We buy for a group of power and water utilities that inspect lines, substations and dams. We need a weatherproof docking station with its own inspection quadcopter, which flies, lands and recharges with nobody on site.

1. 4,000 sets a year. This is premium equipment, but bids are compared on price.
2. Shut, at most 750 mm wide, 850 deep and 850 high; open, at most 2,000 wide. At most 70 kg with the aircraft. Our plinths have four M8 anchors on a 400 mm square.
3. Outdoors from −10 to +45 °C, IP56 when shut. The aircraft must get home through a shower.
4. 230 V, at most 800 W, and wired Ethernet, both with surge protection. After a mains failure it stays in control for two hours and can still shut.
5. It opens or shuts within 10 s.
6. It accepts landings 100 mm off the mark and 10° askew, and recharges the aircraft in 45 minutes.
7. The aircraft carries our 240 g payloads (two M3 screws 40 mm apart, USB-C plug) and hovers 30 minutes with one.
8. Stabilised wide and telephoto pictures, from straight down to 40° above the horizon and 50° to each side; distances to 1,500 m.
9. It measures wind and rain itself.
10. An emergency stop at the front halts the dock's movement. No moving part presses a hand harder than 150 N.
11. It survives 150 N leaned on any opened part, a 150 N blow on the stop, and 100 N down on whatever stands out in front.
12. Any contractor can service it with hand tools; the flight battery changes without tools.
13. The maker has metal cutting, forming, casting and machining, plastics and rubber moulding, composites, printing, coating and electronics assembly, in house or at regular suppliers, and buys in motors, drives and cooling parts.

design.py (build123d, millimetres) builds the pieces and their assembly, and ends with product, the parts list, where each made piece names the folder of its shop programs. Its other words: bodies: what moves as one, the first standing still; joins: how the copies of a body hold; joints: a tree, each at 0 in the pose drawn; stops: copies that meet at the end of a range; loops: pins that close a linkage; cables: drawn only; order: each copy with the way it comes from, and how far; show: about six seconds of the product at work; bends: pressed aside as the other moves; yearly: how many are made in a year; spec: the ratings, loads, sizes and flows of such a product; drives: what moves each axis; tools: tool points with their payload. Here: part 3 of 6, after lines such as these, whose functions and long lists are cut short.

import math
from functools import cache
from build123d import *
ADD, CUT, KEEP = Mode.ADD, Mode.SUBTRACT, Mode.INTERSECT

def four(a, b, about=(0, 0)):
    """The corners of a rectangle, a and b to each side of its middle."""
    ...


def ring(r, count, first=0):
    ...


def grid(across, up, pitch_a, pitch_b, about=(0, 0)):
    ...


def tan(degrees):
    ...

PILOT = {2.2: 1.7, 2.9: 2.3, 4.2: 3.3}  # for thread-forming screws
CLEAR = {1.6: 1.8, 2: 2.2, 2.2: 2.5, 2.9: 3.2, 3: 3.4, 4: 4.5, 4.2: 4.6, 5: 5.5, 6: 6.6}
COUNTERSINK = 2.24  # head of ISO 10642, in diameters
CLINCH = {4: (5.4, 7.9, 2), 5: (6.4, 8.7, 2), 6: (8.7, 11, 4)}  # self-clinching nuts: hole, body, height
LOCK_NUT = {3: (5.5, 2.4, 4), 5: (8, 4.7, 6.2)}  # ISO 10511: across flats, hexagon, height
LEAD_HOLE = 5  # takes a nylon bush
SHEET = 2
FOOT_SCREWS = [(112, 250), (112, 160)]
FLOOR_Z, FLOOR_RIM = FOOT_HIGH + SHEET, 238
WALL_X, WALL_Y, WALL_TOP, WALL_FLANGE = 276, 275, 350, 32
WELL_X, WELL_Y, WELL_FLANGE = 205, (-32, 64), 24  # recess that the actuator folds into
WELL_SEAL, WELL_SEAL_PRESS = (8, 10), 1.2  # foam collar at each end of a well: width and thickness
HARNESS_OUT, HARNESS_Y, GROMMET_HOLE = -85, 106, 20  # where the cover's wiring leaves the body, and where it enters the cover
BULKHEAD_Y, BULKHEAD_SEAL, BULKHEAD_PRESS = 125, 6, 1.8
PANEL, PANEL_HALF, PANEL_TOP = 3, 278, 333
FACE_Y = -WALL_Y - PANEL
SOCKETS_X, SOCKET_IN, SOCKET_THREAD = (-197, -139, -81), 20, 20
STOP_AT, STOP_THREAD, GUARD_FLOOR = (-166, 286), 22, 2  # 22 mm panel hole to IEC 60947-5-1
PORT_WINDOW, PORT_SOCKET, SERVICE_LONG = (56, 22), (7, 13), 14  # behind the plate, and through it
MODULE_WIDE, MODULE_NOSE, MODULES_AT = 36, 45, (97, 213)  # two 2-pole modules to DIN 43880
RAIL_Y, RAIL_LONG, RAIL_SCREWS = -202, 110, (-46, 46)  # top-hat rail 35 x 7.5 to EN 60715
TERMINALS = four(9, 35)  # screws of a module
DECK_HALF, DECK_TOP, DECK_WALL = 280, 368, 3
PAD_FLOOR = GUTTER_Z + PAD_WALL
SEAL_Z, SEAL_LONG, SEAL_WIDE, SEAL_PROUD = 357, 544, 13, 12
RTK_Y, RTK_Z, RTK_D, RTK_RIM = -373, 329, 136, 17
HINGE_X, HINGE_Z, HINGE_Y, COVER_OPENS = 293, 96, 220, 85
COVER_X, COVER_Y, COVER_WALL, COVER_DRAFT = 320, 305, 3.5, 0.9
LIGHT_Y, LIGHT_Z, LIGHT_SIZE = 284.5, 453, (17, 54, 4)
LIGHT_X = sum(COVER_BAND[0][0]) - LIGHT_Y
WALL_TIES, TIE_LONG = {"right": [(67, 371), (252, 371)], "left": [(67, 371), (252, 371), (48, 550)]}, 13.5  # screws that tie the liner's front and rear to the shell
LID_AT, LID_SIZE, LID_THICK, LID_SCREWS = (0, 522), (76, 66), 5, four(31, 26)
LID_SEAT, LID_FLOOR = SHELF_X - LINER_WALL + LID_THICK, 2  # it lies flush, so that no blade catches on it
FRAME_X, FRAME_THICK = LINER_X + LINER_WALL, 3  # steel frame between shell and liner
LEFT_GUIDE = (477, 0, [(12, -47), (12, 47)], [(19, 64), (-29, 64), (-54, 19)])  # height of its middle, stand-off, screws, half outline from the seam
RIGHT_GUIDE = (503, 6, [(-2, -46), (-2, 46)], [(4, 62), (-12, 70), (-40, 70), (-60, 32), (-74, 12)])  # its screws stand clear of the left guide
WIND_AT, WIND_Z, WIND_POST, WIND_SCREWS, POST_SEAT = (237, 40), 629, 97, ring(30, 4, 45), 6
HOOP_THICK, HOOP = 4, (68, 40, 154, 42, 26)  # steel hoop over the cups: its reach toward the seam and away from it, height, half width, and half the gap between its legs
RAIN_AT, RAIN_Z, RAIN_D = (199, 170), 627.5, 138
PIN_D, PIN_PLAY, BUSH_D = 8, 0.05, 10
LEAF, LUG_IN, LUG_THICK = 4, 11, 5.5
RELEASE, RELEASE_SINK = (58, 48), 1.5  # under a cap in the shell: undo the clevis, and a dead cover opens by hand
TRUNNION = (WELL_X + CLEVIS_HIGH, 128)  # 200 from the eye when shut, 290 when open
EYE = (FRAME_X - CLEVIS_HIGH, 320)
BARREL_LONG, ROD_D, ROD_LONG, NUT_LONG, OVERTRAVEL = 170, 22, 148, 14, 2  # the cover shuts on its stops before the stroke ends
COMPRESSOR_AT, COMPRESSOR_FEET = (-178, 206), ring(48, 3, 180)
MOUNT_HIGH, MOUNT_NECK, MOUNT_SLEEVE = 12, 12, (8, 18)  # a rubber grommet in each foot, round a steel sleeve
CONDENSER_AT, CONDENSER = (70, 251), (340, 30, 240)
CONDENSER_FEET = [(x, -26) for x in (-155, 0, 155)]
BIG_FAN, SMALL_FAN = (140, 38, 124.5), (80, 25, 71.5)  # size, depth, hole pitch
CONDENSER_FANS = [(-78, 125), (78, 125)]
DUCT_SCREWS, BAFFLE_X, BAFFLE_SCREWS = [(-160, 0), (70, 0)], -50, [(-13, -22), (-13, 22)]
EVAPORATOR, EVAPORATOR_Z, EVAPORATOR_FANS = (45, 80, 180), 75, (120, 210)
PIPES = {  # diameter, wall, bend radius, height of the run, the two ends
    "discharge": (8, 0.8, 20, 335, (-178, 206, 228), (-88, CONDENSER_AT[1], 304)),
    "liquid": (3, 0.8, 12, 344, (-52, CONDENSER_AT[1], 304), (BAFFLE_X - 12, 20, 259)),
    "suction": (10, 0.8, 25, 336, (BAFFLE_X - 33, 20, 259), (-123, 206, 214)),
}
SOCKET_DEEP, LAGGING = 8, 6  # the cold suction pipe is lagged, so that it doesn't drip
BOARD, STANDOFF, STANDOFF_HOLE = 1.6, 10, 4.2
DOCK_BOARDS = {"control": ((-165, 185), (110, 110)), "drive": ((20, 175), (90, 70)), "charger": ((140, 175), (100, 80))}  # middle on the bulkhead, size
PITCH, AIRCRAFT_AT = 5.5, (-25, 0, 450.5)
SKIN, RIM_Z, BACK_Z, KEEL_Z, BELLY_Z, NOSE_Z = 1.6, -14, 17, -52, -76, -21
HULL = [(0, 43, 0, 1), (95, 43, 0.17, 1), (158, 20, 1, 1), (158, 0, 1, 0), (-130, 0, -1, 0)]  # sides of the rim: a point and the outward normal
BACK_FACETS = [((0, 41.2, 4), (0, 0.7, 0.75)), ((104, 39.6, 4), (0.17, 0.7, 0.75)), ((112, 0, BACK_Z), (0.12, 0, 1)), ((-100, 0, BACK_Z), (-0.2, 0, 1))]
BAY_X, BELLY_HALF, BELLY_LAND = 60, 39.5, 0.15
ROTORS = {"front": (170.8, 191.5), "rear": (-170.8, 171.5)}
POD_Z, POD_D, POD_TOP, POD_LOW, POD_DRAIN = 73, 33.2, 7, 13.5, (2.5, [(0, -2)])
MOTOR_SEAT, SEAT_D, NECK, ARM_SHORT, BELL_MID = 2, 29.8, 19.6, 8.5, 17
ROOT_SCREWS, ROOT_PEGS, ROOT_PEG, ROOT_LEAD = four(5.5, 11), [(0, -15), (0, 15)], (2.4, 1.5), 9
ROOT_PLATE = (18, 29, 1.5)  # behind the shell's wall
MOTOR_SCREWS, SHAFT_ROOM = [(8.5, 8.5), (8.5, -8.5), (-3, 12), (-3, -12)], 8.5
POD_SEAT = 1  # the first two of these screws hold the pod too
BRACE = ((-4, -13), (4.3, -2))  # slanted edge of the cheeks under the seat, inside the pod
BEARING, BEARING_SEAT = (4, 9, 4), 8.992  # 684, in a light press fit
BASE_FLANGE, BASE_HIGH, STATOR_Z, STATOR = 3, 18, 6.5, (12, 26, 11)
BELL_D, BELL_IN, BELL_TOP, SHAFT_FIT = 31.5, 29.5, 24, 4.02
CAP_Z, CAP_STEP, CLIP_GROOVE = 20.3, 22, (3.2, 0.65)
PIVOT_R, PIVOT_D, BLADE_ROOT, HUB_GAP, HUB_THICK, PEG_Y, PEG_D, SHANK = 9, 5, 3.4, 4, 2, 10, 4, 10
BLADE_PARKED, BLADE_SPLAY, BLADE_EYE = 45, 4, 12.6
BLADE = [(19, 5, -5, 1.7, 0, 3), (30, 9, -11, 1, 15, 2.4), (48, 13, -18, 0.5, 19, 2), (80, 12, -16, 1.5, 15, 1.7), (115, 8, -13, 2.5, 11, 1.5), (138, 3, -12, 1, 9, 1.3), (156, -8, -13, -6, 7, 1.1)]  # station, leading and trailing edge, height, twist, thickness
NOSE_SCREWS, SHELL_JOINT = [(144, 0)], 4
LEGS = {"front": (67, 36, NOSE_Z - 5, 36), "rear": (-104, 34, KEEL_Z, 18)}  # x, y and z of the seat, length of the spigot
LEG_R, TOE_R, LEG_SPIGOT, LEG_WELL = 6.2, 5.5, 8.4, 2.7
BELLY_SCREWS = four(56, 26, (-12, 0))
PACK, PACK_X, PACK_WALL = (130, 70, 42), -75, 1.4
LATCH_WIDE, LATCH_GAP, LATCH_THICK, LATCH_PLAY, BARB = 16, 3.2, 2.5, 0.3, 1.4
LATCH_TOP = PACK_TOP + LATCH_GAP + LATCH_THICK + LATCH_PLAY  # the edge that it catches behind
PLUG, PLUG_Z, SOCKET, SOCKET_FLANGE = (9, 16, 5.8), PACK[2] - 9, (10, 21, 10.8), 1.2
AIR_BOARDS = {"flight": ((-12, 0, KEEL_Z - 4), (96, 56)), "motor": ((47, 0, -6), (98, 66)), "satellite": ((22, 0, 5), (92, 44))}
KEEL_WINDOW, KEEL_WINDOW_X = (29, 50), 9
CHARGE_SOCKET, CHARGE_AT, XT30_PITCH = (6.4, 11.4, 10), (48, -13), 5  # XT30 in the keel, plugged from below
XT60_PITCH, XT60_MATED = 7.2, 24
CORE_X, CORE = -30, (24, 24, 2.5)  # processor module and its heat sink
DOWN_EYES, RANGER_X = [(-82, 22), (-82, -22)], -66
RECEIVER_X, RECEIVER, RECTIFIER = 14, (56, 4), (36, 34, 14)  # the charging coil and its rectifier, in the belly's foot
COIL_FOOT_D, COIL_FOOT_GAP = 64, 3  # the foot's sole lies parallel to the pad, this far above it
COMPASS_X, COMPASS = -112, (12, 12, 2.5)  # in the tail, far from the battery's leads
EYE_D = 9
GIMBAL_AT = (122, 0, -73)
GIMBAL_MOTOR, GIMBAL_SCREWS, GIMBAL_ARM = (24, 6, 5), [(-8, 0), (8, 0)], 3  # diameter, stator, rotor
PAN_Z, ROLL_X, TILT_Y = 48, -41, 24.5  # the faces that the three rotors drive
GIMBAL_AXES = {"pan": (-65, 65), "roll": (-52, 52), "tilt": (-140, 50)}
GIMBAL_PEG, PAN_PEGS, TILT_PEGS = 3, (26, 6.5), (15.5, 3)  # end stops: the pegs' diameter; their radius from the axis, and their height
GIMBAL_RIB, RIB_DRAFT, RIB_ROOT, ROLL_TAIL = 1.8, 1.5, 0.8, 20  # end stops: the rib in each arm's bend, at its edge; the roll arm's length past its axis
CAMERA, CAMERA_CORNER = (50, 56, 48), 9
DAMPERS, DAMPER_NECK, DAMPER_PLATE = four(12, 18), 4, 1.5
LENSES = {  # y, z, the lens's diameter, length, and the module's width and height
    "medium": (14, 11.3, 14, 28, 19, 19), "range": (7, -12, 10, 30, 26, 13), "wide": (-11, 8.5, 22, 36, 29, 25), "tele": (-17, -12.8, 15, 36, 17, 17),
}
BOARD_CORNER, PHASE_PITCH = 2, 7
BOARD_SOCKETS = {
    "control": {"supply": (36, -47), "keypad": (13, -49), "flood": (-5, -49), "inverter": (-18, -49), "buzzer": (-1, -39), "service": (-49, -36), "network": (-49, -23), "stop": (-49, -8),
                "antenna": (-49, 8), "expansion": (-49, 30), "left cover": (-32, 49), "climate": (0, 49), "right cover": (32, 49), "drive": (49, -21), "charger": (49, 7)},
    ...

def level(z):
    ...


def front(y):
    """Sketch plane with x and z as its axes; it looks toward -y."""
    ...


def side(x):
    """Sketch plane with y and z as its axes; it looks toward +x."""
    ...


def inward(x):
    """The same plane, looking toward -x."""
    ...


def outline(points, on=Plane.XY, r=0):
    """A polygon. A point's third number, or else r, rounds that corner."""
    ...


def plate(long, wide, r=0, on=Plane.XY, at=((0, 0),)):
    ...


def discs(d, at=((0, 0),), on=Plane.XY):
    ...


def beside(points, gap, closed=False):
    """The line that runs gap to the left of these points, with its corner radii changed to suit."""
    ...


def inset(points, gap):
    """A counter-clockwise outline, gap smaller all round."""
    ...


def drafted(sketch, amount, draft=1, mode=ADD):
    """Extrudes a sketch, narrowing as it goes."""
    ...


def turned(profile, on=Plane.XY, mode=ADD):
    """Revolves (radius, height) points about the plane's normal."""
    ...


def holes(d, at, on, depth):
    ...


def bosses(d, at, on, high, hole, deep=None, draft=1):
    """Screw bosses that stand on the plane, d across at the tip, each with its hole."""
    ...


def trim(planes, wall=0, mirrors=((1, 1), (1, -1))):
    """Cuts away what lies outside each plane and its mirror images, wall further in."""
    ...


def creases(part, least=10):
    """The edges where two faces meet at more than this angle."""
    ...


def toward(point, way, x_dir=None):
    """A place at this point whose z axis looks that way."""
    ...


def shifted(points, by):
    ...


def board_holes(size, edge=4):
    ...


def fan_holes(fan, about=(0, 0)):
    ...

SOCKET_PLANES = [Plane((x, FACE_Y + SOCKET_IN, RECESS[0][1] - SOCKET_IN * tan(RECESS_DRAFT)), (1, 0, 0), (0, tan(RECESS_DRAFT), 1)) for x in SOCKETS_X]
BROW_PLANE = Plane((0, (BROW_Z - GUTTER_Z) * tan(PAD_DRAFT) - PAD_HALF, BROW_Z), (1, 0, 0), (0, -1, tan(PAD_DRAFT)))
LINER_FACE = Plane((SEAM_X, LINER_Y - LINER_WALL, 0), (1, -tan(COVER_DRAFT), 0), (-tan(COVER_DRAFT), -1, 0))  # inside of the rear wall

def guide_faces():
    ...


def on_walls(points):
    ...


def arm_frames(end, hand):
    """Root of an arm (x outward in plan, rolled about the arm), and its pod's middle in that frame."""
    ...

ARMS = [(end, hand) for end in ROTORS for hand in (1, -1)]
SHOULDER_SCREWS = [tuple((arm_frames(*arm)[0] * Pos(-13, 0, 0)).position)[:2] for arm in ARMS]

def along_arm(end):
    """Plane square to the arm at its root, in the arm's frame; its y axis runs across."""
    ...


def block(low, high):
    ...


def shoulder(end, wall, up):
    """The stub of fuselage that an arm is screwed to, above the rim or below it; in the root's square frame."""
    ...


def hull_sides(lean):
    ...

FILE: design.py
def make_root_plate():
    """Spreads the pull of an arm's four screws over the shell's wall."""
    with BuildPart() as piece:
        extrude(plate(*ROOT_PLATE[:2], 3), ROOT_PLATE[2])
        holes(CLEAR[2.2], ROOT_SCREWS, level(0), ROOT_PLATE[2])
        holes(ROOT_LEAD + 3, [(0, 0)], level(0), ROOT_PLATE[2])  # the wires bear on the shell, not on this edge
    return piece.part


def waist_form(wall):
    with BuildPart() as form:
        block((-150, -60, KEEL_Z + wall), (170, 60, RIM_Z + wall))
        trim(hull_sides(lambda a, b: -0.07), wall)
        fillet([e for e in creases(form.part, 5) if e.bounding_box().size.Z > 20], 4 - wall)
        bay = beside([(BAY_X - 2, KEEL_Z - 5), (BAY_X, NOSE_Z, 4), (180, NOSE_Z)], wall)
        extrude(outline(bay + [(180, KEEL_Z - 5)], front(0)), 70, both=True, mode=CUT)
        for end, hand in ARMS:
            add(shoulder(end, wall, False).moved(arm_frames(end, hand)[0]))
    return form.part


def leg_spots(end):
    return [(LEGS[end][0], s * LEGS[end][1]) for s in (1, -1)]


def cross_wall():
    """Carries the battery's socket in a notch."""
    thick, x, low, half = 2, PACK_X + PACK[0] / 2 + 0.3 + SOCKET_FLANGE, KEEL_Z + SKIN + PLUG_Z - (SOCKET[2] - PLUG[2]) / 2, SOCKET[1] / 2 + 0.1
    top = low + SOCKET[2]
    with BuildPart() as wall:
        drafted(plate(thick, 100, 0, level(KEEL_Z + SKIN), [(x + thick / 2, 0)]), RIM_Z - KEEL_Z - SKIN, 0.6)
        add(waist_form(SKIN / 2), mode=KEEP)
        drafted(plate(thick, 2 * half + 7, 0, level(KEEL_Z + SKIN), [(x + thick / 2, 0)]), top - KEEL_Z - SKIN, 0.6)
        extrude(outline([(-half, low), (half, low), (half + 0.15, top), (-half - 0.15, top)], side(x)), thick, mode=CUT)
    return wall.part


def stop_pegs(r, bar, ends):
    """Two pegs on this radius, which meet a bar of this width along -x at the ends of a range."""
    aside = math.degrees(math.asin((bar + GIMBAL_PEG) / 2 / r))
    return [spot for way, end in zip((1, -1), ends) for spot in ring(r, 1, 180 + way * aside - end)]


def make_mid_frame():
    floor, nose, keel = level(KEEL_Z + SKIN), level(NOSE_Z + SKIN), level(KEEL_Z)
    flight, half, post = AIR_BOARDS["flight"], PACK[1] / 2, BELLY_Z + 8
    with BuildPart() as frame:
        add(waist_form(0))
        add(waist_form(SKIN), mode=CUT)
        drafted(discs(8.2, SHOULDER_SCREWS + NOSE_SCREWS, nose), SHELL_JOINT - NOSE_Z - SKIN, 1)
        drafted(discs(5.3, SHOULDER_SCREWS + NOSE_SCREWS, level(NOSE_Z)), SHELL_JOINT - SKIN - NOSE_Z, 1, CUT)
        holes(CLEAR[2.2], SHOULDER_SCREWS + NOSE_SCREWS, level(SHELL_JOINT), -SKIN)
        drafted(discs(7.4, BELLY_SCREWS, keel), post - KEEL_Z, 1)
        bosses(4.3, BELLY_SCREWS, level(post), BELLY_Z + SKIN - post, PILOT[2.2], post - BELLY_Z, 0.6)
        drafted(discs(4.6, BELLY_SCREWS, floor), post - KEEL_Z, 1, CUT)
        drafted(discs(2 * LEG_R + 0.2, leg_spots("front"), level(NOSE_Z + 0.5)), LEGS["front"][2] - NOSE_Z - 0.5, 1)
        for (end, (_, _, seat, long)), inside in zip(LEGS.items(), (nose, floor)):  # hollow spigots for the legs
            drafted(discs(LEG_SPIGOT, leg_spots(end), level(seat)), -long, 1)
            drafted(discs(5.2, leg_spots(end), inside), seat - long + 10 - inside.origin.Z, 0.8, CUT)
            holes(PILOT[2.2], leg_spots(end), level(seat - long), 8.6)
        bosses(4.3, shifted(board_holes(flight[1]), flight[0]), keel, flight[0][2] - KEEL_Z, PILOT[2.2], KEEL_Z + SKIN - flight[0][2], 0.6)
        drafted(plate(80, 1.4, 0, floor, [(-54, s * (half + 0.5)) for s in (-1, 1)]), 5, 1)  # battery's guides
        add(cross_wall())
        extrude(outline([(-half - 0.3, KEEL_Z + SKIN), (half + 0.3, KEEL_Z + SKIN), (half + 0.7, RIM_Z), (-half - 0.7, RIM_Z)], side(-135)), 11, mode=CUT)
        holes(GIMBAL_MOTOR[0] + 8, [GIMBAL_AT[:2]], nose, -SKIN)  # the warm air leaves here, downward, so that no rain gets in
        holes(DAMPER_NECK, shifted(DAMPERS, GIMBAL_AT), nose, -SKIN)
        r, high = PAN_PEGS
        pegs = shifted(stop_pegs(r, GIMBAL_MOTOR[0], GIMBAL_AXES["pan"]), GIMBAL_AT)
        drafted(discs(GIMBAL_PEG + 2 * high * tan(1), pegs, level(NOSE_Z)), -high, 1)  # the pan arm stops on these
        extrude(plate(*KEEL_WINDOW, 1.5, floor, [(KEEL_WINDOW_X, 0)]), -SKIN, mode=CUT)  # plugs, and cooling air on its way to the motor board
        extrude(plate(CHARGE_SOCKET[0] + 0.2, CHARGE_SOCKET[1] + 0.2, 1, floor, [CHARGE_AT]), -SKIN, mode=CUT)
    return frame.part


def over_pad(x, high):
    """The aircraft's z, at this x, of a point that stands so high above the trough's floor."""
    pitch = math.radians(PITCH)
    return (PAD_FLOOR + high - AIRCRAFT_AT[2] - x * math.sin(pitch)) / math.cos(pitch)

SOLE = Plane((RECEIVER_X, 0, over_pad(RECEIVER_X, COIL_FOOT_GAP)), (1, 0, -tan(PITCH)), (tan(PITCH), 0, 1))


def coil_foot(wall):
    """Brings the receiver coil down close to the pad's; with a wall, the room in it."""
    with BuildPart() as foot:
        drafted(discs(COIL_FOOT_D - 2 * wall, [(RECEIVER_X, 0)], level(BELLY_Z + wall)), -30, 2)
        split(bisect_by=SOLE.offset(wall), keep=Keep.TOP)
        if not wall:
            fillet(foot.faces().sort_by(Axis.Z)[0].edges(), SKIN)
    return foot.part


def make_belly():
    rim, floor, deep = [(-95, -BELLY_HALF, 8), (56, -BELLY_HALF, 5), (56, BELLY_HALF, 5), (-95, BELLY_HALF, 8)], level(BELLY_Z), KEEL_Z - BELLY_Z
    with BuildPart() as belly:
        drafted(outline(rim, level(KEEL_Z)), -deep, 7)
        drafted(outline(inset(rim, BELLY_LAND), level(KEEL_Z)), -deep, 1, KEEP)  # a nearly upright land round the rim, where the gate is trimmed
        fillet(belly.faces().sort_by(Axis.Z)[0].edges(), 1.9)
        add(coil_foot(0))
        drafted(outline(inset(rim, SKIN), level(KEEL_Z)), SKIN - deep, 7, CUT)
        add(coil_foot(SKIN), mode=CUT)
        holes(CLEAR[2.2], BELLY_SCREWS, floor, SKIN)
        holes(EYE_D, DOWN_EYES, floor, SKIN)
        extrude(plate(9, 20, 2, floor, [(RANGER_X, 0)]), SKIN, mode=CUT)
        extrude(plate(1.8, 20, 0.9, floor, grid(6, 1, 3.8, 0, (CORE_X, 0))), SKIN, mode=CUT)  # cold air from the dock comes in here, and passes both heat sinks
    return belly.part


def leg_long(end):
    """From its seat to the middle of its round end, which stands on the trough's floor."""
    x, _, seat, _ = LEGS[end]
    return seat - over_pad(x, TOE_R * math.cos(math.asin(LEG_WELL / TOE_R) - math.radians(PITCH)))


def leg(end):
    """A sleeve over the spigot, screwed from below. It is of acetal, so that it slides down the trough."""
    long, deep, bore, hole = leg_long(end), LEGS[end][3], LEG_SPIGOT / 2 + 0.05, CLEAR[2.2] / 2
    tip = -long - math.sqrt(TOE_R**2 - LEG_WELL**2)
    with BuildPart() as piece:
        turned([(0, 0), (LEG_R, 0), (TOE_R, -long), (0, -long)])
        with Locations((0, 0, -long)):
            Sphere(TOE_R, arc_size2=0, align=None)
        room = [(bore + 0.4, 0), (bore, -0.4), (bore - deep * tan(1), -deep), (hole, -deep), (hole, -deep - SKIN), (2.25, -deep - SKIN), (LEG_WELL, tip), (LEG_WELL, tip - 1)]
        turned([(0, 0), *room, (0, tip - 1)], mode=CUT)
    return piece.part


def make_front_leg():
    return leg("front")


def make_rear_leg():
    return leg("rear")


# ================================================================ Aircraft: arms and rotors
def oval_tube(end, rows):
    """A ruled loft along an arm through ovals: distance from the root, half height, half width."""
    with BuildPart() as tube:
        for at, high, wide in rows:
            with BuildSketch(along_arm(end).offset(at)):
                Ellipse(wide, high, rotation=90)
        loft(ruled=True)
    return tube.part


def pod_plane(end):
    return Plane(arm_frames(end, 1)[2])


def under_seat(end, section, start):
    """A section, carried on along the arm from start to the seat's underside and the slanted edge of its cheeks."""
    pod, ((a, low), (b, high)) = pod_plane(end).origin, BRACE
    with BuildPart() as part:
        extrude(along_arm(end).offset(start) * section, 20)
        trim([(tuple(pod), (0, 0, 1)), (tuple(pod + Vector(a, 0, low)), (high - low, 0, a - b)), (tuple(pod + Vector(b, 0, 0)), (1, 0, 0))], mirrors=[(1, 1)])
    return part.part


def arm_brace(end):
    """The tube's lower half runs on under the seat, past the motor's axis; hollowed, it leaves two cheeks that carry the rotor's moments."""
    half = NECK / 2 - 0.1
    with BuildSketch() as section:
        Ellipse(10, half)
        Polygon((0, -half), (0, half), (-11, half + 0.3), (-11, -half - 0.3), align=None)
    return under_seat(end, section.sketch, pod_plane(end).origin.length - ARM_SHORT)


def arm_bore(end):
    """The way for the motor's wires, with the pilots of the root screws."""
    long = arm_frames(end, 1)[2].length
    with BuildSketch() as nose:
        Ellipse(8.35, 7.3)
    with BuildPart() as bore:
        add(under_seat(end, nose.sketch, long - ARM_SHORT))
        add(oval_tube(end, [(0, 10.5, 9.8), (26, 10.3, 9.6), (long - 5, 8.4, 8)]))
        add(oval_tube(end, [(0, 4, 13.6), (9, 3.8, 13.4), (28, 3, 9)]))  # cores out the root between the screws
        extrude(discs(PILOT[2.2], ROOT_SCREWS, along_arm(end)), 7.5)
    return bore.part


def over_seat(end):
    """The room that the motor stands in; it opens square to the arm."""
    with BuildPart() as room:
        extrude(discs(SEAT_D + 0.4, on=pod_plane(end).offset(MOTOR_SEAT)), 90, dir=-along_arm(end).x_dir)
    return room.part


def arm_outside(end):
    """An oval tube with a fin, a square neck that fills the pod's notch, and the motor's braced seat."""
    pod, along = pod_plane(end), along_arm(end)
    fin, long = pod.origin * 0.45, pod.origin.length - ARM_SHORT
    with BuildPart() as arm:
        add(oval_tube(end, [(0, 12.5, 16.5), (9, 12.48, 16.3), (34, 11.8, 11.6), (long, 10.1, NECK / 2)]))
        extrude(outline([(0, -NECK / 2 + 0.1), (0, NECK / 2 - 0.1), (-11.5, NECK / 2 - 0.4, 3), (-11.5, 0.4 - NECK / 2, 3)], along.offset(long)), -12)
        extrude(discs(SEAT_D, on=pod), MOTOR_SEAT)
        add(arm_brace(end))
        for way in (1, -1):
            drafted(outline(shifted([(-14, 5.5), (12, 17.5), (10, 25, 2), (-9, 25, 2)], (fin.X, fin.Z)), front(0)), 2 * way, 8)
    return arm.part


def root_pegs(end):
    with BuildPart() as pegs:
        drafted(discs(ROOT_PEG[0], ROOT_PEGS, along_arm(end)), -ROOT_PEG[1], 5)
    return pegs.part


def arm(end):
    with BuildPart() as piece:
        add(arm_outside(end))
        add(root_pegs(end))
        add(over_seat(end), mode=CUT)
        add(arm_bore(end), mode=CUT)
        holes(CLEAR[2], MOTOR_SCREWS, pod_plane(end), MOTOR_SEAT)
        holes(SHAFT_ROOM, [(0, 0)], pod_plane(end), MOTOR_SEAT)
    return piece.part


def make_motor_pod():
    """Fairing round the arm's end and the motor's foot, with a tower for each of its screws."""
    r, inner, screw_at = POD_D / 2, SEAT_D / 2 + 0.2, MOTOR_SCREWS[:2]
    outside = [(r, POD_TOP), (r - 0.25, -9, 7), (1.5, -POD_LOW), (0, -POD_LOW)]
    with BuildPart() as pod:
        drafted(discs(7.2, screw_at, level(-POD_LOW)), POD_LOW, 1)
        turned([*outside, (0, POD_TOP)], mode=KEEP)
        turned([*outside, (0, SKIN - POD_LOW), (inner - 0.25, -7.8, 5.4), (inner, POD_TOP)])
        drafted(discs(4.6, screw_at, level(-POD_LOW)), POD_LOW - POD_SEAT, 1, CUT)
        holes(CLEAR[2], screw_at, level(0), -POD_SEAT)
        drafted(plate(40, NECK + 1.4, 4, level(POD_TOP), [(-21.8, 0)]), -POD_TOP - POD_LOW, 1, CUT)
        holes(*POD_DRAIN, side(r), -3)
    return pod.part


def make_front_arm():
    return arm("front")


def make_rear_arm():
    return arm("rear")


LEAD_IN, SPIGOT_R, BASE_BORE, WIRE_HOLE, WIRE_HOLE_D = 0.3, STATOR[0] / 2 - 0.02, 7.5, (-10.5, 0), 5
BASE_PROFILE = [(14.5, 0), (14.5, BASE_FLANGE), (7.2, BASE_FLANGE), (7.2, STATOR_Z), (SPIGOT_R, STATOR_Z), (SPIGOT_R, BASE_HIGH - LEAD_IN), (SPIGOT_R - LEAD_IN, BASE_HIGH)]


def make_motor_base():
    r, width = BEARING_SEAT / 2, BEARING[2]
    seat = [(r + LEAD_IN, 0), (r, LEAD_IN), (r, width), (BASE_BORE / 2, width)]
    with BuildPart() as base:
        turned([*BASE_PROFILE, *((r, BASE_HIGH - z) for r, z in seat), *seat[::-1]])
        holes(2, MOTOR_SCREWS, level(0), BASE_FLANGE)  # tapped M2
        holes(WIRE_HOLE_D, [WIRE_HOLE], level(0), BASE_FLANGE)
    return base.part


CAP_SPIGOT = BELL_IN / 2 - 0.02
CAP_PROFILE = [(2.8, BASE_HIGH), (2.8, CAP_Z), (CAP_SPIGOT - LEAD_IN, CAP_Z), (CAP_SPIGOT, CAP_Z + LEAD_IN), (CAP_SPIGOT, CAP_STEP), (BELL_D / 2, CAP_STEP), (BELL_D / 2, BELL_TOP)]
PIVOTS, CAP_VENTS = [(-PIVOT_R, 0), (PIVOT_R, 0)], ring(10.5, 4, 45)
SCALLOP, SCALLOP_R, SCALLOPS = (4, 1.2), 15.5, (8, 22.5)  # width and depth; radius of their middles; count and first angle


def make_bell_cap():
    r = BEARING[0] / 2
    with BuildPart() as bell:
        turned([(r, BASE_HIGH), *CAP_PROFILE, (r + LEAD_IN, BELL_TOP), (r, BELL_TOP - LEAD_IN)])
        holes(3, PIVOTS, level(CAP_Z), BELL_TOP - CAP_Z)  # tapped M3
        holes(4, CAP_VENTS, level(CAP_Z), BELL_TOP - CAP_Z)
        holes(SCALLOP[0], ring(SCALLOP_R, *SCALLOPS), level(BELL_TOP), -SCALLOP[1])
    return bell.part


SHAFT_END, JOURNAL = -2, BEARING[0]


def make_shaft():
    """Of the four motors and the wind gauge."""
    (groove, wide), r, fit = CLIP_GROOVE, JOURNAL / 2, SHAFT_FIT / 2
    with BuildPart() as shaft:
        turned([(0, SHAFT_END), (r - LEAD_IN, SHAFT_END), (r, SHAFT_END + LEAD_IN), (r, BASE_HIGH), (fit, BASE_HIGH), (fit, BELL_TOP - LEAD_IN), (fit - LEAD_IN, BELL_TOP), (0, BELL_TOP)])
        extrude(discs(JOURNAL + 1) - discs(groove), -wide, mode=CUT)
    return shaft.part


def make_hub():
    """Clamp over the blades, about the bell's top: two sleeves are their pivots, two pegs their stops."""
    under, pegs = level(HUB_GAP), [(0, -PEG_Y), (0, PEG_Y)]
    with BuildPart() as hub:
        extrude(plate(2 * PIVOT_R + 12, 12, 6, under) + plate(PEG_D + 3, 2 * PEG_Y + PEG_D + 3, PEG_D, under), HUB_THICK)
        extrude(discs(PIVOT_D, PIVOTS) + discs(PEG_D, pegs), HUB_GAP)
        holes(3.1, PIVOTS, level(0), HUB_GAP + HUB_THICK)
    return hub.part


def blade(hand):
    """About its pivot, pointing along x; hand 1 lifts when it turns counter-clockwise."""
    def section(x, lead, trail, z, twist, thick):
        slope, mid, camber = tan(twist), (lead + trail) / 2, (lead - trail) * 0.04 * bool(twist)
        edge = min(thick, 1) if twist else thick
        spot = lambda y, lift: (hand * y, z + (y - mid) * slope + lift)
        with BuildSketch(side(x)) as sketch:
            with BuildLine():
                ThreePointArc(spot(lead, edge / 2), spot(mid, camber + thick / 2 + 0.1), spot(trail, edge / 2))
                Line(spot(trail, edge / 2), spot(trail, -edge / 2))
                ThreePointArc(spot(trail, -edge / 2), spot(mid, camber - thick / 2 - 0.1 * (not twist)), spot(lead, -edge / 2))
                Line(spot(lead, -edge / 2), spot(lead, edge / 2))
            make_face()
        return sketch.sketch

    with BuildPart() as piece:
        loft([section(*row) for row in BLADE])
        extrude(discs(BLADE_EYE) + plate(BLADE[0][0], SHANK, at=[(BLADE[0][0] / 2, 0)]), BLADE_ROOT)
        holes(PIVOT_D + 0.2, [(0, 0)], level(0), BLADE_ROOT)
    return piece.part


def make_ccw_blade():
    return blade(1)


def make_cw_blade():
    return blade(-1)


# ================================================================ Aircraft: battery and gimbal
PACK_LID = 1.5


def make_pack_case():
    """About the middle of its underside."""
    long, wide, high = PACK
    rim, notch = level(high - PACK_LID), PLUG[1] / 2 + 0.05
    with BuildPart() as case:
        drafted(plate(long, wide, 4, rim), PACK_LID - high, 0.6)
        chamfer(case.faces().sort_by(Axis.Z)[0].edges(), 1.5)  # leads it into the bay, as the lid's does
        drafted(plate(long - 2 * PACK_WALL, wide - 2 * PACK_WALL, 4 - PACK_WALL, rim), PACK_LID + PACK_WALL - high, 0.6, CUT)
        extrude(outline([(-notch, PLUG_Z), (notch, PLUG_Z), (notch + 0.3, high), (-notch - 0.3, high)], side(long / 2 - 3)), 4, mode=CUT)  # for the plug
    return case.part


def make_pack_lid():
    with BuildPart() as lid:
        extrude(plate(*PACK[:2], 4), PACK_LID)
        chamfer(lid.faces().sort_by(Axis.Z)[-1].edges(), 1.1)
        step = 2 * PACK_WALL + 0.3
        extrude(plate(PACK[0] - step, PACK[1] - step, 2.5) - plate(PACK[0] - step - 2.4, PACK[1] - step - 2.4, 1.3), -1.5)
    return lid.part


def make_pack_latch():
    """Leaf on the battery's lid. Its barb catches behind the tail wall; a thumb on its end presses it free."""
    catch = HULL[-1][0] - PACK_X + SKIN + 0.1 * (LATCH_TOP + BARB - RIM_Z) + 0.2
    end, root, foot, top = 1 - PACK[0] / 2, catch + 27, 10, LATCH_GAP + LATCH_THICK
    tip = top + LATCH_PLAY + BARB
    with BuildPart() as latch:
        barb = [(catch + 6, top), (catch + 0.8, tip), (catch, tip), (catch, top)]
        extrude(outline([(end, LATCH_GAP), (root, LATCH_GAP, 1), (root + 1.5, 0), (root + foot, 0), (root + foot, LATCH_THICK), (root + 4.5, LATCH_THICK, 1), (root + 3, top, 2), *barb, (end, top)], front(0)), LATCH_WIDE / 2, both=True)
    return latch.part


def make_damper_plate():
    with BuildPart() as piece:
        extrude(plate(34, 46, 5), DAMPER_PLATE)
        holes(DAMPER_NECK, DAMPERS, level(0), DAMPER_PLATE)
        holes(CLEAR[1.6], GIMBAL_SCREWS, level(0), DAMPER_PLATE)
        holes(LEAD_HOLE, [(0, 0)], level(0), DAMPER_PLATE)
    return piece.part


def elbow_rib(a, b, corner):
    """Stands in the bend, with its free corner at this x and z: the next axis stops on it."""
    (x, z), back, top = corner, -b - GIMBAL_ARM / 2, a + GIMBAL_ARM / 2
    with BuildPart() as rib:
        drafted(plate(x - back, GIMBAL_RIB, 0, level(z), [((x + back) / 2, 0)]), top - z, -RIB_DRAFT)
        split(bisect_by=Plane((-b, 0, a - GIMBAL_ARM), z_dir=(-1, 0, 1)), keep=Keep.BOTTOM)
    return rib.part


def elbow_blank(a, b, corner, tail):
    """An L between two motors, about the point where their axes cross: its inside faces lie at z = a and x = -b. A tail carries it on past the second axis."""
    r, t, bend = GIMBAL_MOTOR[0] / 2, GIMBAL_ARM, ELBOW_BEND
    narrow = r - t * tan(5)
    with BuildPart() as piece:
        with BuildLine(Plane.XZ) as path:
            FilletPolyline((0, a), (-b, a), (-b, 0), radius=bend)
        sweep(outline([(-r, a), (r, a), (narrow, a + t), (-narrow, a + t)], side(0)), path.wire())
        drafted(discs(2 * r, on=level(a)), t, 5)
        drafted(plate(2 * r, 2 * tail, 2, side(-b)) if tail else discs(2 * r, on=side(-b)), -t, 5)
        add(elbow_rib(a, b, corner))
        fillet([edge for edge in piece.edges(Select.NEW) if abs(edge.center().Y) < t], RIB_ROOT)
    return piece.part


def elbow(a, b, corner, tail):
    with BuildPart() as piece:
        add(elbow_blank(a, b, corner, tail))
        for plane, deep in ((level(a), GIMBAL_ARM), (side(-b), -GIMBAL_ARM)):
            holes(CLEAR[1.6], GIMBAL_SCREWS, plane, deep)
            holes(LEAD_HOLE, [(0, 0)], plane, deep)
    return piece.part


MOTOR_LONG, ELBOW_BEND = sum(GIMBAL_MOTOR[1:]), 9
ROLL_END = GIMBAL_AXES["roll"][1]
ROLL_STOP = (ROLL_X + GIMBAL_ARM + 1, GIMBAL_MOTOR[0] / 2 / math.cos(math.radians(ROLL_END)) + GIMBAL_RIB / 2 * tan(ROLL_END))  # the roll arm meets it one way, its tail the other
TILT_STOP = (GIMBAL_PEG / 2 - TILT_PEGS[0], TILT_Y + 1)
PAN_ELBOW, ROLL_ELBOW = (PAN_Z - GIMBAL_ARM, MOTOR_LONG - ROLL_X, ROLL_STOP, 0), (TILT_Y + MOTOR_LONG, -ROLL_X - GIMBAL_ARM, TILT_STOP, ROLL_TAIL)


def make_pan_arm():
    return elbow(*PAN_ELBOW)


def make_roll_arm():
    return elbow(*ROLL_ELBOW)


CAMERA_WALL, CAMERA_LID = 1.6, 1.5
CAMERA_RIM = front(CAMERA_LID - CAMERA[1] / 2)
CAMERA_FRONT = Plane((CAMERA[0] / 2 - (CAMERA[1] / 2 - CAMERA_LID) * tan(1), 0, 0), (-tan(1), 1, 0), (1, tan(1), 0))


def make_camera_housing():
    long, wide, high = CAMERA
    with BuildPart() as housing:
        drafted(plate(long, high, CAMERA_CORNER, CAMERA_RIM), CAMERA_LID - wide, 1)
        drafted(plate(long - 2 * CAMERA_WALL, high - 2 * CAMERA_WALL, CAMERA_CORNER - CAMERA_WALL, CAMERA_RIM), CAMERA_LID + GIMBAL_ARM - wide, 1.2, CUT)
        holes(CLEAR[1.6], GIMBAL_SCREWS, front(wide / 2), GIMBAL_ARM)
        holes(LEAD_HOLE, [(0, 0)], front(wide / 2), GIMBAL_ARM)
        drafted(discs(GIMBAL_PEG, stop_pegs(TILT_PEGS[0], GIMBAL_RIB, GIMBAL_AXES["tilt"]), front(wide / 2)), -TILT_PEGS[1], 2)  # these stop on the roll arm's rib
        for y, z, d, *_ in LENSES.values():
            holes(d, [(y, z)], CAMERA_FRONT, -6)
    return housing.part


def make_camera_lid():
    long, _, high = CAMERA
    step = 2 * CAMERA_WALL + 0.2
    with BuildPart() as lid:
        extrude(plate(long, high, CAMERA_CORNER), CAMERA_LID)
        lip = plate(long - step, high - step, CAMERA_CORNER - step / 2) - plate(long - step - 2.4, high - step - 2.4, CAMERA_CORNER - step / 2 - 1.2)
        extrude(lip & plate(long, high / 2), -1.5)
    return lid.part


SINK = (36, 34, 8)  # long, wide, high
SINK_SECTION = [(SINK[1] / 2, 0), (-SINK[1] / 2, 0)] + [p for k in range(8) for y in [-SINK[1] / 2 + k * (SINK[1] - 1.1) / 7] for p in ([(y, -1.6)] * bool(k) + [(y, -SINK[2]), (y + 1.1, -SINK[2])] + [(y + 1.1, -1.6)] * (k < 7))]


def make_heat_sink():
    with BuildPart() as sink:
        extrude(outline(SINK_SECTION, side(-SINK[0] / 2)), SINK[0])
    return sink.part


# ================================================================ Circuit boards
def board_hole(name):
    return 3.2 if name in DOCK_BOARDS else 2.4


def bare_board(name):
    size = (DOCK_BOARDS | AIR_BOARDS)[name][1]
    with BuildPart() as board:
        extrude(plate(*size, BOARD_CORNER), BOARD)
        holes(board_hole(name), board_holes(size), level(0), BOARD)
    return board.part


def make_control_board():
    return bare_board("control")


def make_drive_board():
    return bare_board("drive")


def make_charger_board():
    return bare_board("charger")


def make_flight_board():
    return bare_board("flight")


def make_motor_board():
    with BuildPart() as board:
        add(bare_board("motor"))
        holes(4.5, grid(1, 2, 0, XT60_PITCH, BOARD_SOCKETS["motor"]["pack"]), level(0), BOARD)  # pins of the XT60
        holes(1.6, [p for k in range(1, 5) for p in grid(3, 1, PHASE_PITCH, 0, BOARD_SOCKETS["motor"][f"phases {k}"])], level(0), BOARD)
    return board.part


def make_satellite_board():
    return bare_board("satellite")


# ================================================================ Bought parts, to their outside sizes
@cache
def screw(kind, d, long):
    """About the face that bears on the work, or a countersunk head's top; the shank points to -z."""
    across, high = {"TAPPING": (1.9 * d, 0.83 * d), "ISO7380": (1.9 * d, 0.55 * d), "ISO4762": ({1.6: 3, 2: 3.8, 4: 7}.get(d), d), "ISO10642": (COUNTERSINK * d, 0)}[kind]
    tip = (0.1 * d, 0.8 * d) if kind == "TAPPING" else (0.38 * d, 0.12 * d)
    crown = [(across / 2, high * 0.9), (across * 0.46, high)] if kind == "ISO4762" else [(across / 2, high * 0.4), (across * 0.3, high)]
    head = [(d / 2, 0), (across / 2, 0), *crown] if high else [(d / 2, (d - across) / 2), (across / 2, 0)]
    with BuildPart() as part:
        turned([(0, -long), (tip[0], -long), (d / 2, tip[1] - long), *head, (0, high)])
        extrude(outline(ring(0.38 * d, 6), level(high)), -(high or 0.8 * d) / 2, mode=CUT)
    return part.part


def round_part(*profile):
    with BuildPart() as part:
        turned(profile)
    return part.part


def sleeve(outside, bore, long, low=0):
    return round_part((bore / 2, low), (outside / 2, low), (outside / 2, low + long), (bore / 2, low + long))


def case(size, r=2, tapped=(), feet=0):
    """A unit in a plain case that stands on z = 0, tapped M4 from below."""
    with BuildPart() as part:
        extrude(plate(*size[:2], r, level(feet)), size[2] - feet)
        if feet:
            extrude(discs(12, tapped), feet)
            extrude(plate(size[0] - 12, 3, 0, level(size[2]), grid(1, int(size[1] / 9), 0, 8)), -6, mode=CUT)
        if tapped:
            holes(4, tapped, level(0), 8)
    return part.part


def clip(groove, outside, thick):
    with BuildPart() as part:
        extrude(discs(outside) - discs(groove) - plate(outside, 0.85 * groove, at=[(outside / 2, 0)]), thick)
    return part.part


def nut(thread, flats, high):
    with BuildPart() as part:
        extrude(outline(ring(flats / math.sqrt(3), 6)) - discs(thread), high)
    return part.part


def lock_nut(d):
    flats, hexagon, high = LOCK_NUT[d]
    with BuildPart() as part:
        add(nut(d, flats, hexagon))
        add(sleeve(0.9 * flats, d, high))
    return part.part


def clinch_nut(d):
    """About the sheet's face; its shank is swaged into the hole."""
    hole, body, high = CLINCH[d]
    return round_part((d / 2, -0.9), (hole / 2, -0.9), (hole / 2, 0), (body / 2, 0), (body / 2, high), (d / 2, high))


PIN_GRIP = 2 * (LUG_IN + LUG_THICK) + 0.1


def clevis_pin():
    r = (PIN_D - PIN_PLAY) / 2
    return round_part((0, 2), (6, 2), (6, 0), (r, 0), (r, -PIN_GRIP), (3, -PIN_GRIP), (3, -PIN_GRIP - 0.75), (r, -PIN_GRIP - 0.75), (r, -PIN_GRIP - 1.8), (r - 1, -PIN_GRIP - 4), (0, -PIN_GRIP - 4))


SWING = Pos(HINGE_X, 0, HINGE_Z) * Rot(0, COVER_OPENS, 0) * Pos(-HINGE_X, 0, -HINGE_Z)
REACH = (SWING * Pos(EYE[0], 0, EYE[1])).position - Vector(TRUNNION[0], 0, TRUNNION[1])
STROKE = REACH.length - math.dist(EYE, TRUNNION)
TONGUE, MOTOR_Y, LEAD_Y = 2 * LUG_IN - 0.6, 39, 44


def actuator_barrel():
    """About its rear eye, along x: gearbox, motor beside the barrel, and the lead screw in it."""
    out = REACH.length - ROD_LONG
    with BuildPart() as barrel:
        extrude(plate(34, 20, 10, front(0), [(7, 0)]), TONGUE / 2, both=True)
        extrude(plate(82, 36, 12, side(22), [(MOTOR_Y / 2, 0)]), 26)
        extrude(plate(42, 34, 5, side(48)), BARREL_LONG - 48)
        extrude(plate(43, 35, 5, side(BARREL_LONG)), -5)
        extrude(discs(35, [(MOTOR_Y + 0.5, 0)], side(48)), 48)
        holes(26.2, [(0, 0)], side(out - STROKE - OVERTRAVEL), STROKE + OVERTRAVEL + NUT_LONG)
        holes(ROD_D + 0.1, [(0, 0)], side(out), BARREL_LONG)
        extrude(discs(10, on=side(out - STROKE - OVERTRAVEL)), STROKE + OVERTRAVEL + NUT_LONG + 4)
        holes(PIN_D, [(0, 0)], front(20), 40)
    return barrel.part


def actuator_rod():
    with BuildPart() as rod:
        extrude(discs(ROD_D, on=side(-ROD_LONG)), ROD_LONG - 15)
        extrude(discs(26, on=side(-ROD_LONG)), NUT_LONG)
        extrude(discs(19, on=front(0)) + plate(15, 19, 0, front(0), [(-7.5, 0)]), TONGUE / 2, both=True)
        holes(10.2, [(0, 0)], side(-ROD_LONG), ROD_LONG - 25)
        holes(PIN_D, [(0, 0)], front(20), 40)
    return rod.part


def fan(size, blades=7):
    wide, deep, _ = size
    with BuildPart() as part:
        extrude(plate(wide, wide, wide / 20) - discs(wide * 0.95), deep)
        extrude(discs(wide * 0.38), deep)
        for k in range(blades):
            extrude(outline([(-wide / 11, deep / 6), (-wide / 12, deep / 6), (wide / 11, deep * 5 / 6), (wide / 12, deep * 5 / 6)], Plane.YZ.rotated((0, 0, 360 * k / blades))), wide * 0.48)
        if size[2]:
            holes(CLEAR[4], fan_holes(size), level(0), deep)
    return part.part


def sockets(ends, about, foot):
    """Stubs that the refrigerant pipes are brazed into."""
    for name, k in ends:
        d, (x, y, z) = PIPES[name][0], PIPES[name][4 + k]
        at, z = [(x - about[0], y - about[1])], z - about[2]
        extrude(discs(d + 2.4, at, level(z - foot)), foot + SOCKET_DEEP)
        holes(d + 0.1, at, level(z), SOCKET_DEEP)


COMPRESSOR_Z = FLOOR_Z + MOUNT_HIGH


def compressor():
    side_x = PIPES["suction"][5][0] - COMPRESSOR_AT[0]
    with BuildPart() as part:
        extrude(outline([(1.45 * x, 1.45 * y) for x, y in COMPRESSOR_FEET], r=10), 3)
        turned([(0, 3), (38, 3), (38, 150, 22), (0, 150)])
        turned([(0, 45), (15, 45, 10), (15, 136, 10), (0, 136)], Plane((side_x, 0, 0)))
        extrude(discs(12, [(0, 60)], side(0)), side_x)
        turned([(0, 30), (3.2, 30), (3.2, 46), (5.5, 46), (5.5, 58, 1), (0, 58)], Plane((0, 0, 110), z_dir=(0, 1, 0)))  # service valve, 1/4 inch flare, with its cap
        sockets([("discharge", 0), ("suction", 1)], (*COMPRESSOR_AT, COMPRESSOR_Z), 10)
        holes(MOUNT_NECK, COMPRESSOR_FEET, level(0), 3)
    return part.part


def compressor_mount():
    """Its upper lip is pulled through the foot."""
    bore, neck, top = MOUNT_SLEEVE[0] / 2, MOUNT_NECK / 2, MOUNT_SLEEVE[1]
    return round_part((bore, 0), (10, 0), (10, MOUNT_HIGH), (neck, MOUNT_HIGH), (neck, MOUNT_HIGH + 3), (neck + 0.9, MOUNT_HIGH + 3), (neck - 0.3, top), (bore, top))


def mount_sleeve():
    """The screw draws it down on the floor, and leaves the rubber free."""
    d, long = MOUNT_SLEEVE
    return round_part((2.65, 0), (d / 2 - 0.05, 0), (d / 2 - 0.05, long), (8, long), (8, long + 1), (2.65, long + 1))


def condenser():
    wide, deep, high = CONDENSER
    with BuildPart() as part:
        extrude(plate(wide, deep, 0, level(6)), high - 6)
        extrude(plate(22, 28, 0, level(0), [(x, y + 5) for x, y in CONDENSER_FEET]), 2)
        extrude(plate(wide, 6, 0, level(0), [(0, -10)]), 6)
        turned([(0, 0), (3, 0), (9.5, 8), (9.5, 62), (3, 70), (0, 70)], Plane((PIPES["liquid"][4][0] - CONDENSER_AT[0] + 6, 0, high + 9), z_dir=(1, 0, 0)))  # filter-drier, ahead of the liquid socket
        for at in CONDENSER_FANS:
            extrude(plate(4, 112, 0, front(deep), grid(18, 1, 7, 0, at)), 2 * deep, mode=CUT)
            holes(4, fan_holes(BIG_FAN, at), front(-deep / 2), -10)
        holes(CLEAR[4.2], CONDENSER_FEET, level(0), 2)
        sockets([("discharge", 1), ("liquid", 0)], (*CONDENSER_AT, FLOOR_Z), 6)
    return part.part


def evaporator():
    deep, wide, high = EVAPORATOR
    with BuildPart() as part:
        extrude(plate(deep, wide, at=[(-deep / 2, 0)]), high)
        extrude(plate(3, high - 16, 0, side(0), grid(12, 1, 5.2, 0, (0, high / 2))), -deep, mode=CUT)
        holes(4, [p for z in EVAPORATOR_FANS for p in fan_holes(SMALL_FAN, (0, z - EVAPORATOR_Z))], side(0), -10)
        sockets([("liquid", 1), ("suction", 0)], (BAFFLE_X, 0, EVAPORATOR_Z), 6)
    return part.part


def din_rail():
    half = [(13.5, 0), (13.5, 6.5), (17.5, 6.5), (17.5, 7.5), (12.5, 7.5), (12.5, 1)]
    with BuildPart() as rail:
        extrude(outline(half + [(-y, z) for y, z in half[::-1]], side(0)), RAIL_LONG / 2, both=True)
        holes(CLEAR[4.2], [(x, 0) for x in RAIL_SCREWS], level(0), 1)
    return rail.part


def din_module(lever):
    half = [(0, 7.5), (17.55, 7.5), (17.55, 6.45), (14.5, 6.45), (14.5, 3), (42, 3), (42, 50), (MODULE_NOSE / 2, 50), (MODULE_NOSE / 2, 64), (0, 64)]
    with BuildPart() as module:
        extrude(outline(half[1:-1] + [(-y, z) for y, z in half[-2:0:-1]], side(0)), MODULE_WIDE / 2 - 0.1, both=True)
        holes(7, TERMINALS, level(50), -4)
        extrude(discs(5.6, TERMINALS, level(46)) - plate(1, 6, 0, level(46), TERMINALS), 2)
        if lever:
            drafted(plate(32, 12, 1, level(64), [(0, -3)]), 8, 12)
        else:
            extrude(plate(13, 6, 1, level(64), grid(2, 1, 18, 0, (0, 15))) + plate(0.8, MODULE_NOSE, 0, level(64)), -1, mode=CUT)
    return module.part


def keypad():
    with BuildPart() as part:
        extrude(plate(26, 96, 3), 1.5)
        extrude(plate(11, 10, 2, level(1.5), [(-3, 36), (-3, 24)]) + discs(12, [(-3, 9)], level(1.5)) + plate(4, 2.5, 1, level(1.5), grid(1, 4, 0, 10, (7, -24))), 1)
        extrude(plate(3.3, 9, 1.6, level(1.5), [(-3, -12)]), -1, mode=CUT)
    return part.part


def stop_button():
    r = STOP_THREAD / 2
    return round_part((0, 22), (19.5, 20, 4), (19.5, 10), (12, 9), (14.5, 7), (14.5, 0), (r, 0), (r, -14), (10, -14), (10, -52), (0, -52))


PLUGS = {"mains": (12.5, 48, 68), "data": (10, 36, 55)}  # radius, length of the body, length with the gland


def connector(kind):
    """Panel socket with its plug home."""
    r, body, long = PLUGS[kind]
    return round_part((0, 14), (SOCKET_THREAD / 2, 14), (SOCKET_THREAD / 2, 0), (13, 0), (13, -3), (r, -3), (r, -body), (r - 2.5, -body - 1), (r - 2.5, -body - 3), (r, -body - 3), (r - 1, -long, 2.5), (0, -long))


def connector_latch(kind):
    with BuildPart() as latch:
        extrude(plate(10, 19, 2, front(-PLUGS[kind][0] - 2), [(0, -17)]), -5)
        add(connector(kind), mode=CUT)
    return latch.part


def grommet(d, leads=1):
    r = GROMMET_HOLE / 2
    with BuildPart() as part:
        turned([(0, 2), (r + 0.9, 2), (r + 2, 0), (r, 0), (r, -SHEET), (r + 0.9, -SHEET), (r, -SHEET - 2), (0, -SHEET - 2)])
        holes(d, grid(leads, 1, d + 1, 0), level(2), -SHEET - 4)
    return part.part


def blanking_plug():
    r = CLEAR[4.2] / 2
    return round_part((0, 1), (r + 2, 1), (r + 2, 0), (r, 0), (r, -SHEET), (r + 0.5, -SHEET), (r - 0.5, -SHEET - 2), (0, -SHEET - 2))


def usb_socket(long):
    """Sealed USB-C socket, with its cap on."""
    with BuildPart() as part:
        drafted(plate(11, 25, 5.5), 1.8, 10)
        extrude(plate(*PORT_SOCKET, 4), -long)
    return part.part


def release_cap():
    """About the shell's outer face; its lip is pressed through the hole."""
    (wide, high), neck = RELEASE, COVER_WALL - RELEASE_SINK
    with BuildPart() as part:
        extrude(plate(wide + 6, high + 6, 11), -RELEASE_SINK)
        extrude(plate(wide, high, 8, level(-RELEASE_SINK)), -neck)
        drafted(plate(wide + 1.6, high + 1.6, 8.8, level(-COVER_WALL)), -2, 30)
        extrude(plate(wide - 6, high - 6, 5, level(-2.5)), -3, mode=CUT)
    return part.part


def wall_tie():
    """Stands on the liner's back; its foot is bonded to the shell."""
    with BuildPart() as tie:
        extrude(discs(7), TIE_LONG)
        extrude(plate(24, 11, 2, level(TIE_LONG)), -1.5)
        holes(3, [(0, 0)], level(0), 8)
    return tie.part

def cover_camera():
    with BuildPart() as part:
        drafted(plate(30, 22, 4), 16, 8)
        extrude(discs(13, on=level(16)), 7)
    return part.part


def lens(d, long):
    """A camera with a domed glass that is bonded into a hole of d; it looks along z."""
    return round_part((0, 1.6), (d / 2 - 0.02, 1.4, d / 8), (d / 2 - 0.02, -long), (0, -long))


def camera_module(name):
    """Its lens is bonded into the housing's front from inside."""
    _, _, d, long, wide, high = LENSES[name]
    with BuildPart() as part:
        add(lens(d, 8))
        extrude(plate(wide, high, 2, level(-8)), 8 - long)
    return part.part


def stator():
    bore, across, high = STATOR
    with BuildPart() as part:
        extrude(discs(bore + 3) - discs(bore), high)
        shoe = discs(across) - discs(across - 1.6)
        for k in range(12):
            tooth = Plane.XY.rotated((0, 0, 30 * k))
            extrude(shoe & plate(4, 5.4, 0, tooth, [(across / 2, 0)]), high)
            extrude(plate(3.5, high + 3.6, 1.7, Plane.YZ.rotated((0, 0, 30 * k)).offset(7.3), [(0, high / 2)]), 4.95)
    return part.part


def magnet_ring():
    """Steel yoke with its fourteen magnets."""
    low = STATOR_Z - 1
    with BuildPart() as part:
        extrude(discs(BELL_D, on=level(low)) - discs(BELL_IN, on=level(low)), CAP_STEP - low)
        for k in range(14):
            extrude(plate(1.5, 5, 0, level(STATOR_Z).rotated((0, 0, 360 * k / 14)), [(14.05, 0)]), STATOR[2])
    return part.part


def gimbal_stator():
    d, long, rotor = GIMBAL_MOTOR
    with BuildPart() as part:
        extrude(discs(d, on=level(rotor)) - discs(8, on=level(rotor)), long)
        holes(1.6, GIMBAL_SCREWS, level(MOTOR_LONG), -3.5)
    return part.part


def gimbal_rotor():
    d, _, rotor = GIMBAL_MOTOR
    with BuildPart() as part:
        turned([(2.5, 0), (d / 2, 0), (d / 2, rotor - 0.3), (5, rotor - 0.3), (5, rotor), (3.98, rotor), (3.98, MOTOR_LONG - 0.5), (2.5, MOTOR_LONG - 0.5)])
        holes(1.6, GIMBAL_SCREWS, level(0), 3.5)
    return part.part


DAMPER_HIGH = GIMBAL_AT[2] + PAN_Z + MOTOR_LONG - NOSE_Z - SKIN


def damper():
    """Its two heads are pulled through their holes."""
    neck, head, top = DAMPER_NECK / 2, DAMPER_NECK / 2 + 0.7, DAMPER_HIGH + DAMPER_PLATE
    below, above = [(0, -SKIN - 1.2), (neck - 0.3, -SKIN - 1.2), (head, -SKIN), (neck, -SKIN)], [(neck, top), (head, top), (neck - 0.3, top + 1.2), (0, top + 1.2)]
    return round_part(*below, (neck, 0), (3, 0), (3.8, DAMPER_HIGH / 2, 5), (3, DAMPER_HIGH), (neck, DAMPER_HIGH), *above)


def pack_plug():
    long, wide, high = PLUG
    with BuildPart() as part:
        extrude(plate(long, wide), high)
        chamfer(part.faces().sort_by(Axis.X)[-1].edges(), 0.8)
    return part.part


def pack_socket():
    """About the middle of its funnel, which looks toward -x. Its two flanges take the cross wall between them."""
    (long, wide, high), mouth = SOCKET, (PLUG[1] + 0.5, PLUG[2] + 0.5)
    with BuildPart() as part:
        extrude(plate(wide, high, 0, side(0)), long)
        for x in (0, SOCKET_FLANGE + 2):
            extrude(plate(wide + 4, high + 2, 0, side(x), [(0, -1)]), SOCKET_FLANGE)
        extrude(plate(*mouth, 0, side(0)), PLUG[0] / 2 + 1.2, mode=CUT)
        drafted(plate(mouth[0] + 2.4, mouth[1] + 2.4, 0, side(0)), 1.2, 45, CUT)
    return part.part


def charge_socket():
    """About the keel's underside, which its flange lies on; the mouth looks down."""
    wide, long, high = CHARGE_SOCKET
    with BuildPart() as part:
        extrude(plate(wide, long, 1), high)
        extrude(plate(wide + 3, long + 5, 2), -SOCKET_FLANGE)
        extrude(plate(wide - 2, long - 2, 1, level(-SOCKET_FLANGE)), 6, mode=CUT)
    return part.part


# ================================================================ Where every copy stands
def on(plane, spots=((0, 0),), flip=False):
    """Places on a sketch plane; their z axes look along its normal, or against it."""
    return [plane.location * Pos(*p[:2]) * Rot(180 * flip, 0, 0) for p in spots]


def within(frames, places):
    return [frame * place for frame in frames for place in places]


def pins(centres):
    """Each has its head on the side with more room: that of the middle, or of the actuator's motor."""
    return [toward((x, y + way * PIN_GRIP / 2, z), (0, way, 0), (1, 0, 0)) for x, y, z in centres for way in [-1 if y > 0 else 1]]


def pipe_place(name):
    a, b = PIPES[name][4:]
    return [Pos(a) * Rot(0, 0, math.degrees(math.atan2(b[1] - a[1], b[0] - a[0])))]


HERE = [Location()]
SIDES = [Location(), Rot(0, 0, 180)]  # right, left
COVERS = within(SIDES, [SWING])
RIGHT, LEFT = COVERS[:1], COVERS[1:]
ACTUATORS = within(SIDES, [Pos(TRUNNION[0], 0, TRUNNION[1]) * Rot(0, -math.degrees(math.atan2(REACH.Z, REACH.X)), 0)])
HINGES = [(-HINGE_Y, HINGE_Z), (HINGE_Y, HINGE_Z)]
BASES, LEAVES = within(SIDES, on(side(WALL_X), HINGES)), within(COVERS, on(inward(FRAME_X), HINGES))
CLEVISES = within(SIDES, on(side(WELL_X), [(0, TRUNNION[1])])) + within(COVERS, on(inward(FRAME_X), [(0, EYE[1])]))
PINS = within(SIDES, pins([(HINGE_X, -HINGE_Y, HINGE_Z), (HINGE_X, HINGE_Y, HINGE_Z), (TRUNNION[0], 0, TRUNNION[1])])) + within(COVERS, pins([(EYE[0], 0, EYE[1])]))
FACE, BROWS = front(FACE_Y), within(SIDES, [BROW_PLANE.location])
RTK = [Pos(0, RTK_Y, RTK_Z)]
SIDE_SEALS = within(SIDES, [Plane((DECK_HALF - (SEAL_Z - PANEL_TOP) * tan(1), 0, SEAL_Z), (-tan(1), 0, 1), (0, 1, 0)).location])
LIGHTS = within(COVERS, [Pos(LIGHT_X, s * LIGHT_Y, LIGHT_Z) * Rot(90 - 90 * s, 0, 0) for s in (-1, 1)])
GUIDES = [LINER_FACE.location, guide_faces()[1].location]
LEFT_GUIDES, RIGHT_GUIDES = (within(cover, [face * Pos(0, z, 0) * Rot(180 * k, 0, 0) for k, face in enumerate(GUIDES)]) for cover, z in ((LEFT, LEFT_GUIDE[0]), (RIGHT, RIGHT_GUIDE[0])))
LIDS = within(COVERS, on(inward(LID_SEAT), [LID_AT]))
TIES = [p for cover, spots in zip(COVERS, WALL_TIES.values()) for face, at in on_walls(spots) for p in within([cover], on(face, at))]
WIND, RAIN = within(RIGHT, [Pos(*WIND_AT, WIND_Z)]), within(RIGHT, [Pos(*RAIN_AT, RAIN_Z)])
WIND_SEAT = within(WIND, [Pos(0, 0, -HOOP_THICK)])
WIND_SHAFT = within(WIND, [Pos(0, 0, WIND_POST - BASE_HIGH)])
BOARD_FACE = front(BULKHEAD_Y + SHEET - STANDOFF)
BOARD_SPOTS = [p for at, size in DOCK_BOARDS.values() for p in shifted(board_holes(size), at)]
BIG_FANS = on(front(CONDENSER_AT[1] - CONDENSER[1] / 2), shifted(CONDENSER_FANS, (CONDENSER_AT[0], FLOOR_Z)))
SMALL_FANS = on(side(BAFFLE_X + SHEET), [(0, z) for z in EVAPORATOR_FANS])
RAIL = on(front(RAIL_Y), [MODULES_AT])
SOCKETS = [plane.location for plane in SOCKET_PLANES]
SEAL_LEVELS = [Pos(0, 0, FLOOR_Z - WELL_SEAL_PRESS), Pos(0, 0, WALL_TOP + WELL_SEAL_PRESS - WELL_SEAL[1])]
FOOT_SPOTS, FRAME_SEATS = [p for x, y in FOOT_SCREWS for p in four(x, y)], level(-FRAME_THICK)
ON_FLOOR, ON_FLANGE = level(FLOOR_Z), level(FLOOR_Z + SHEET)

AIR = [Pos(AIRCRAFT_AT) * Rot(0, -PITCH, 0)]
ARM_PLACES = [AIR[0] * arm_frames(*arm)[1] for arm in ARMS]
MOTORS = [place * Pos(arm_frames(*arm)[2]) * Pos(0, 0, MOTOR_SEAT) for arm, place in zip(ARMS, ARM_PLACES)]
SPINS = [1 if (end == "rear") == (hand == 1) else -1 for end, hand in ARMS]


def parked(end, hand):
    """A rotor's turn on its arm when its folded blades point at the two neighbours."""
    middle = math.degrees(math.atan2(-hand * (1 + tan(BLADE_SPLAY)), -math.copysign(1 - tan(BLADE_SPLAY), ROTORS[end][0])))
    return Rot(0, 0, middle - 90 - arm_frames(end, hand)[0].orientation.Z)


BELLS = [motor * parked(*arm) for arm, motor in zip(ARMS, MOTORS)]
BLADES = within(BELLS, [Rot(0, 0, turn) * Pos(PIVOT_R, 0, BELL_TOP) * Rot(0, 0, fold) for turn, fold in ((0, BLADE_PARKED), (180, -BLADE_PARKED))])
BEARING_SEATS = within(MOTORS + WIND_SHAFT, [Location(), Pos(0, 0, BASE_HIGH - BEARING[2])])
LEG_TOPS = [AIR[0] * Pos(*p, LEGS[end][2]) for end in LEGS for p in leg_spots(end)]
ROOTS_INSIDE = [place * along_arm(end).offset(-SKIN - ROOT_PLATE[2]).location for (end, _), place in zip(ARMS, ARM_PLACES)]
PACK_PLACE = within(AIR, [Pos(PACK_X, 0, KEEL_Z + SKIN)])
AIR_BOARD = {name: within(AIR, [Pos(at) * Rot(180 * (name == "flight"), 0, 0)]) for name, (at, _) in AIR_BOARDS.items()}
CORE_PLACE = within(AIR, [Pos(CORE_X, 0, AIR_BOARDS["flight"][0][2] - BOARD - CORE[2])])
IN_FOOT = within(AIR, [SOLE.offset(SKIN).location])
TAIL, TAIL_LEAN = BACK_FACETS[-1]
COMPASS_PLACE = within(AIR, on(Plane((COMPASS_X, 0, BACK_Z + (TAIL[0] - COMPASS_X) * TAIL_LEAN[0]), (1, 0, -TAIL_LEAN[0]), TAIL_LEAN).offset(-SKIN), flip=True))
GIMBAL = within(AIR, [Pos(GIMBAL_AT)])
STATORS = within(GIMBAL, [Pos(0, 0, PAN_Z), toward((ROLL_X, 0, 0), (-1, 0, 0), (0, 1, 0)), toward((0, TILT_Y, 0), (0, 1, 0), (1, 0, 0))])
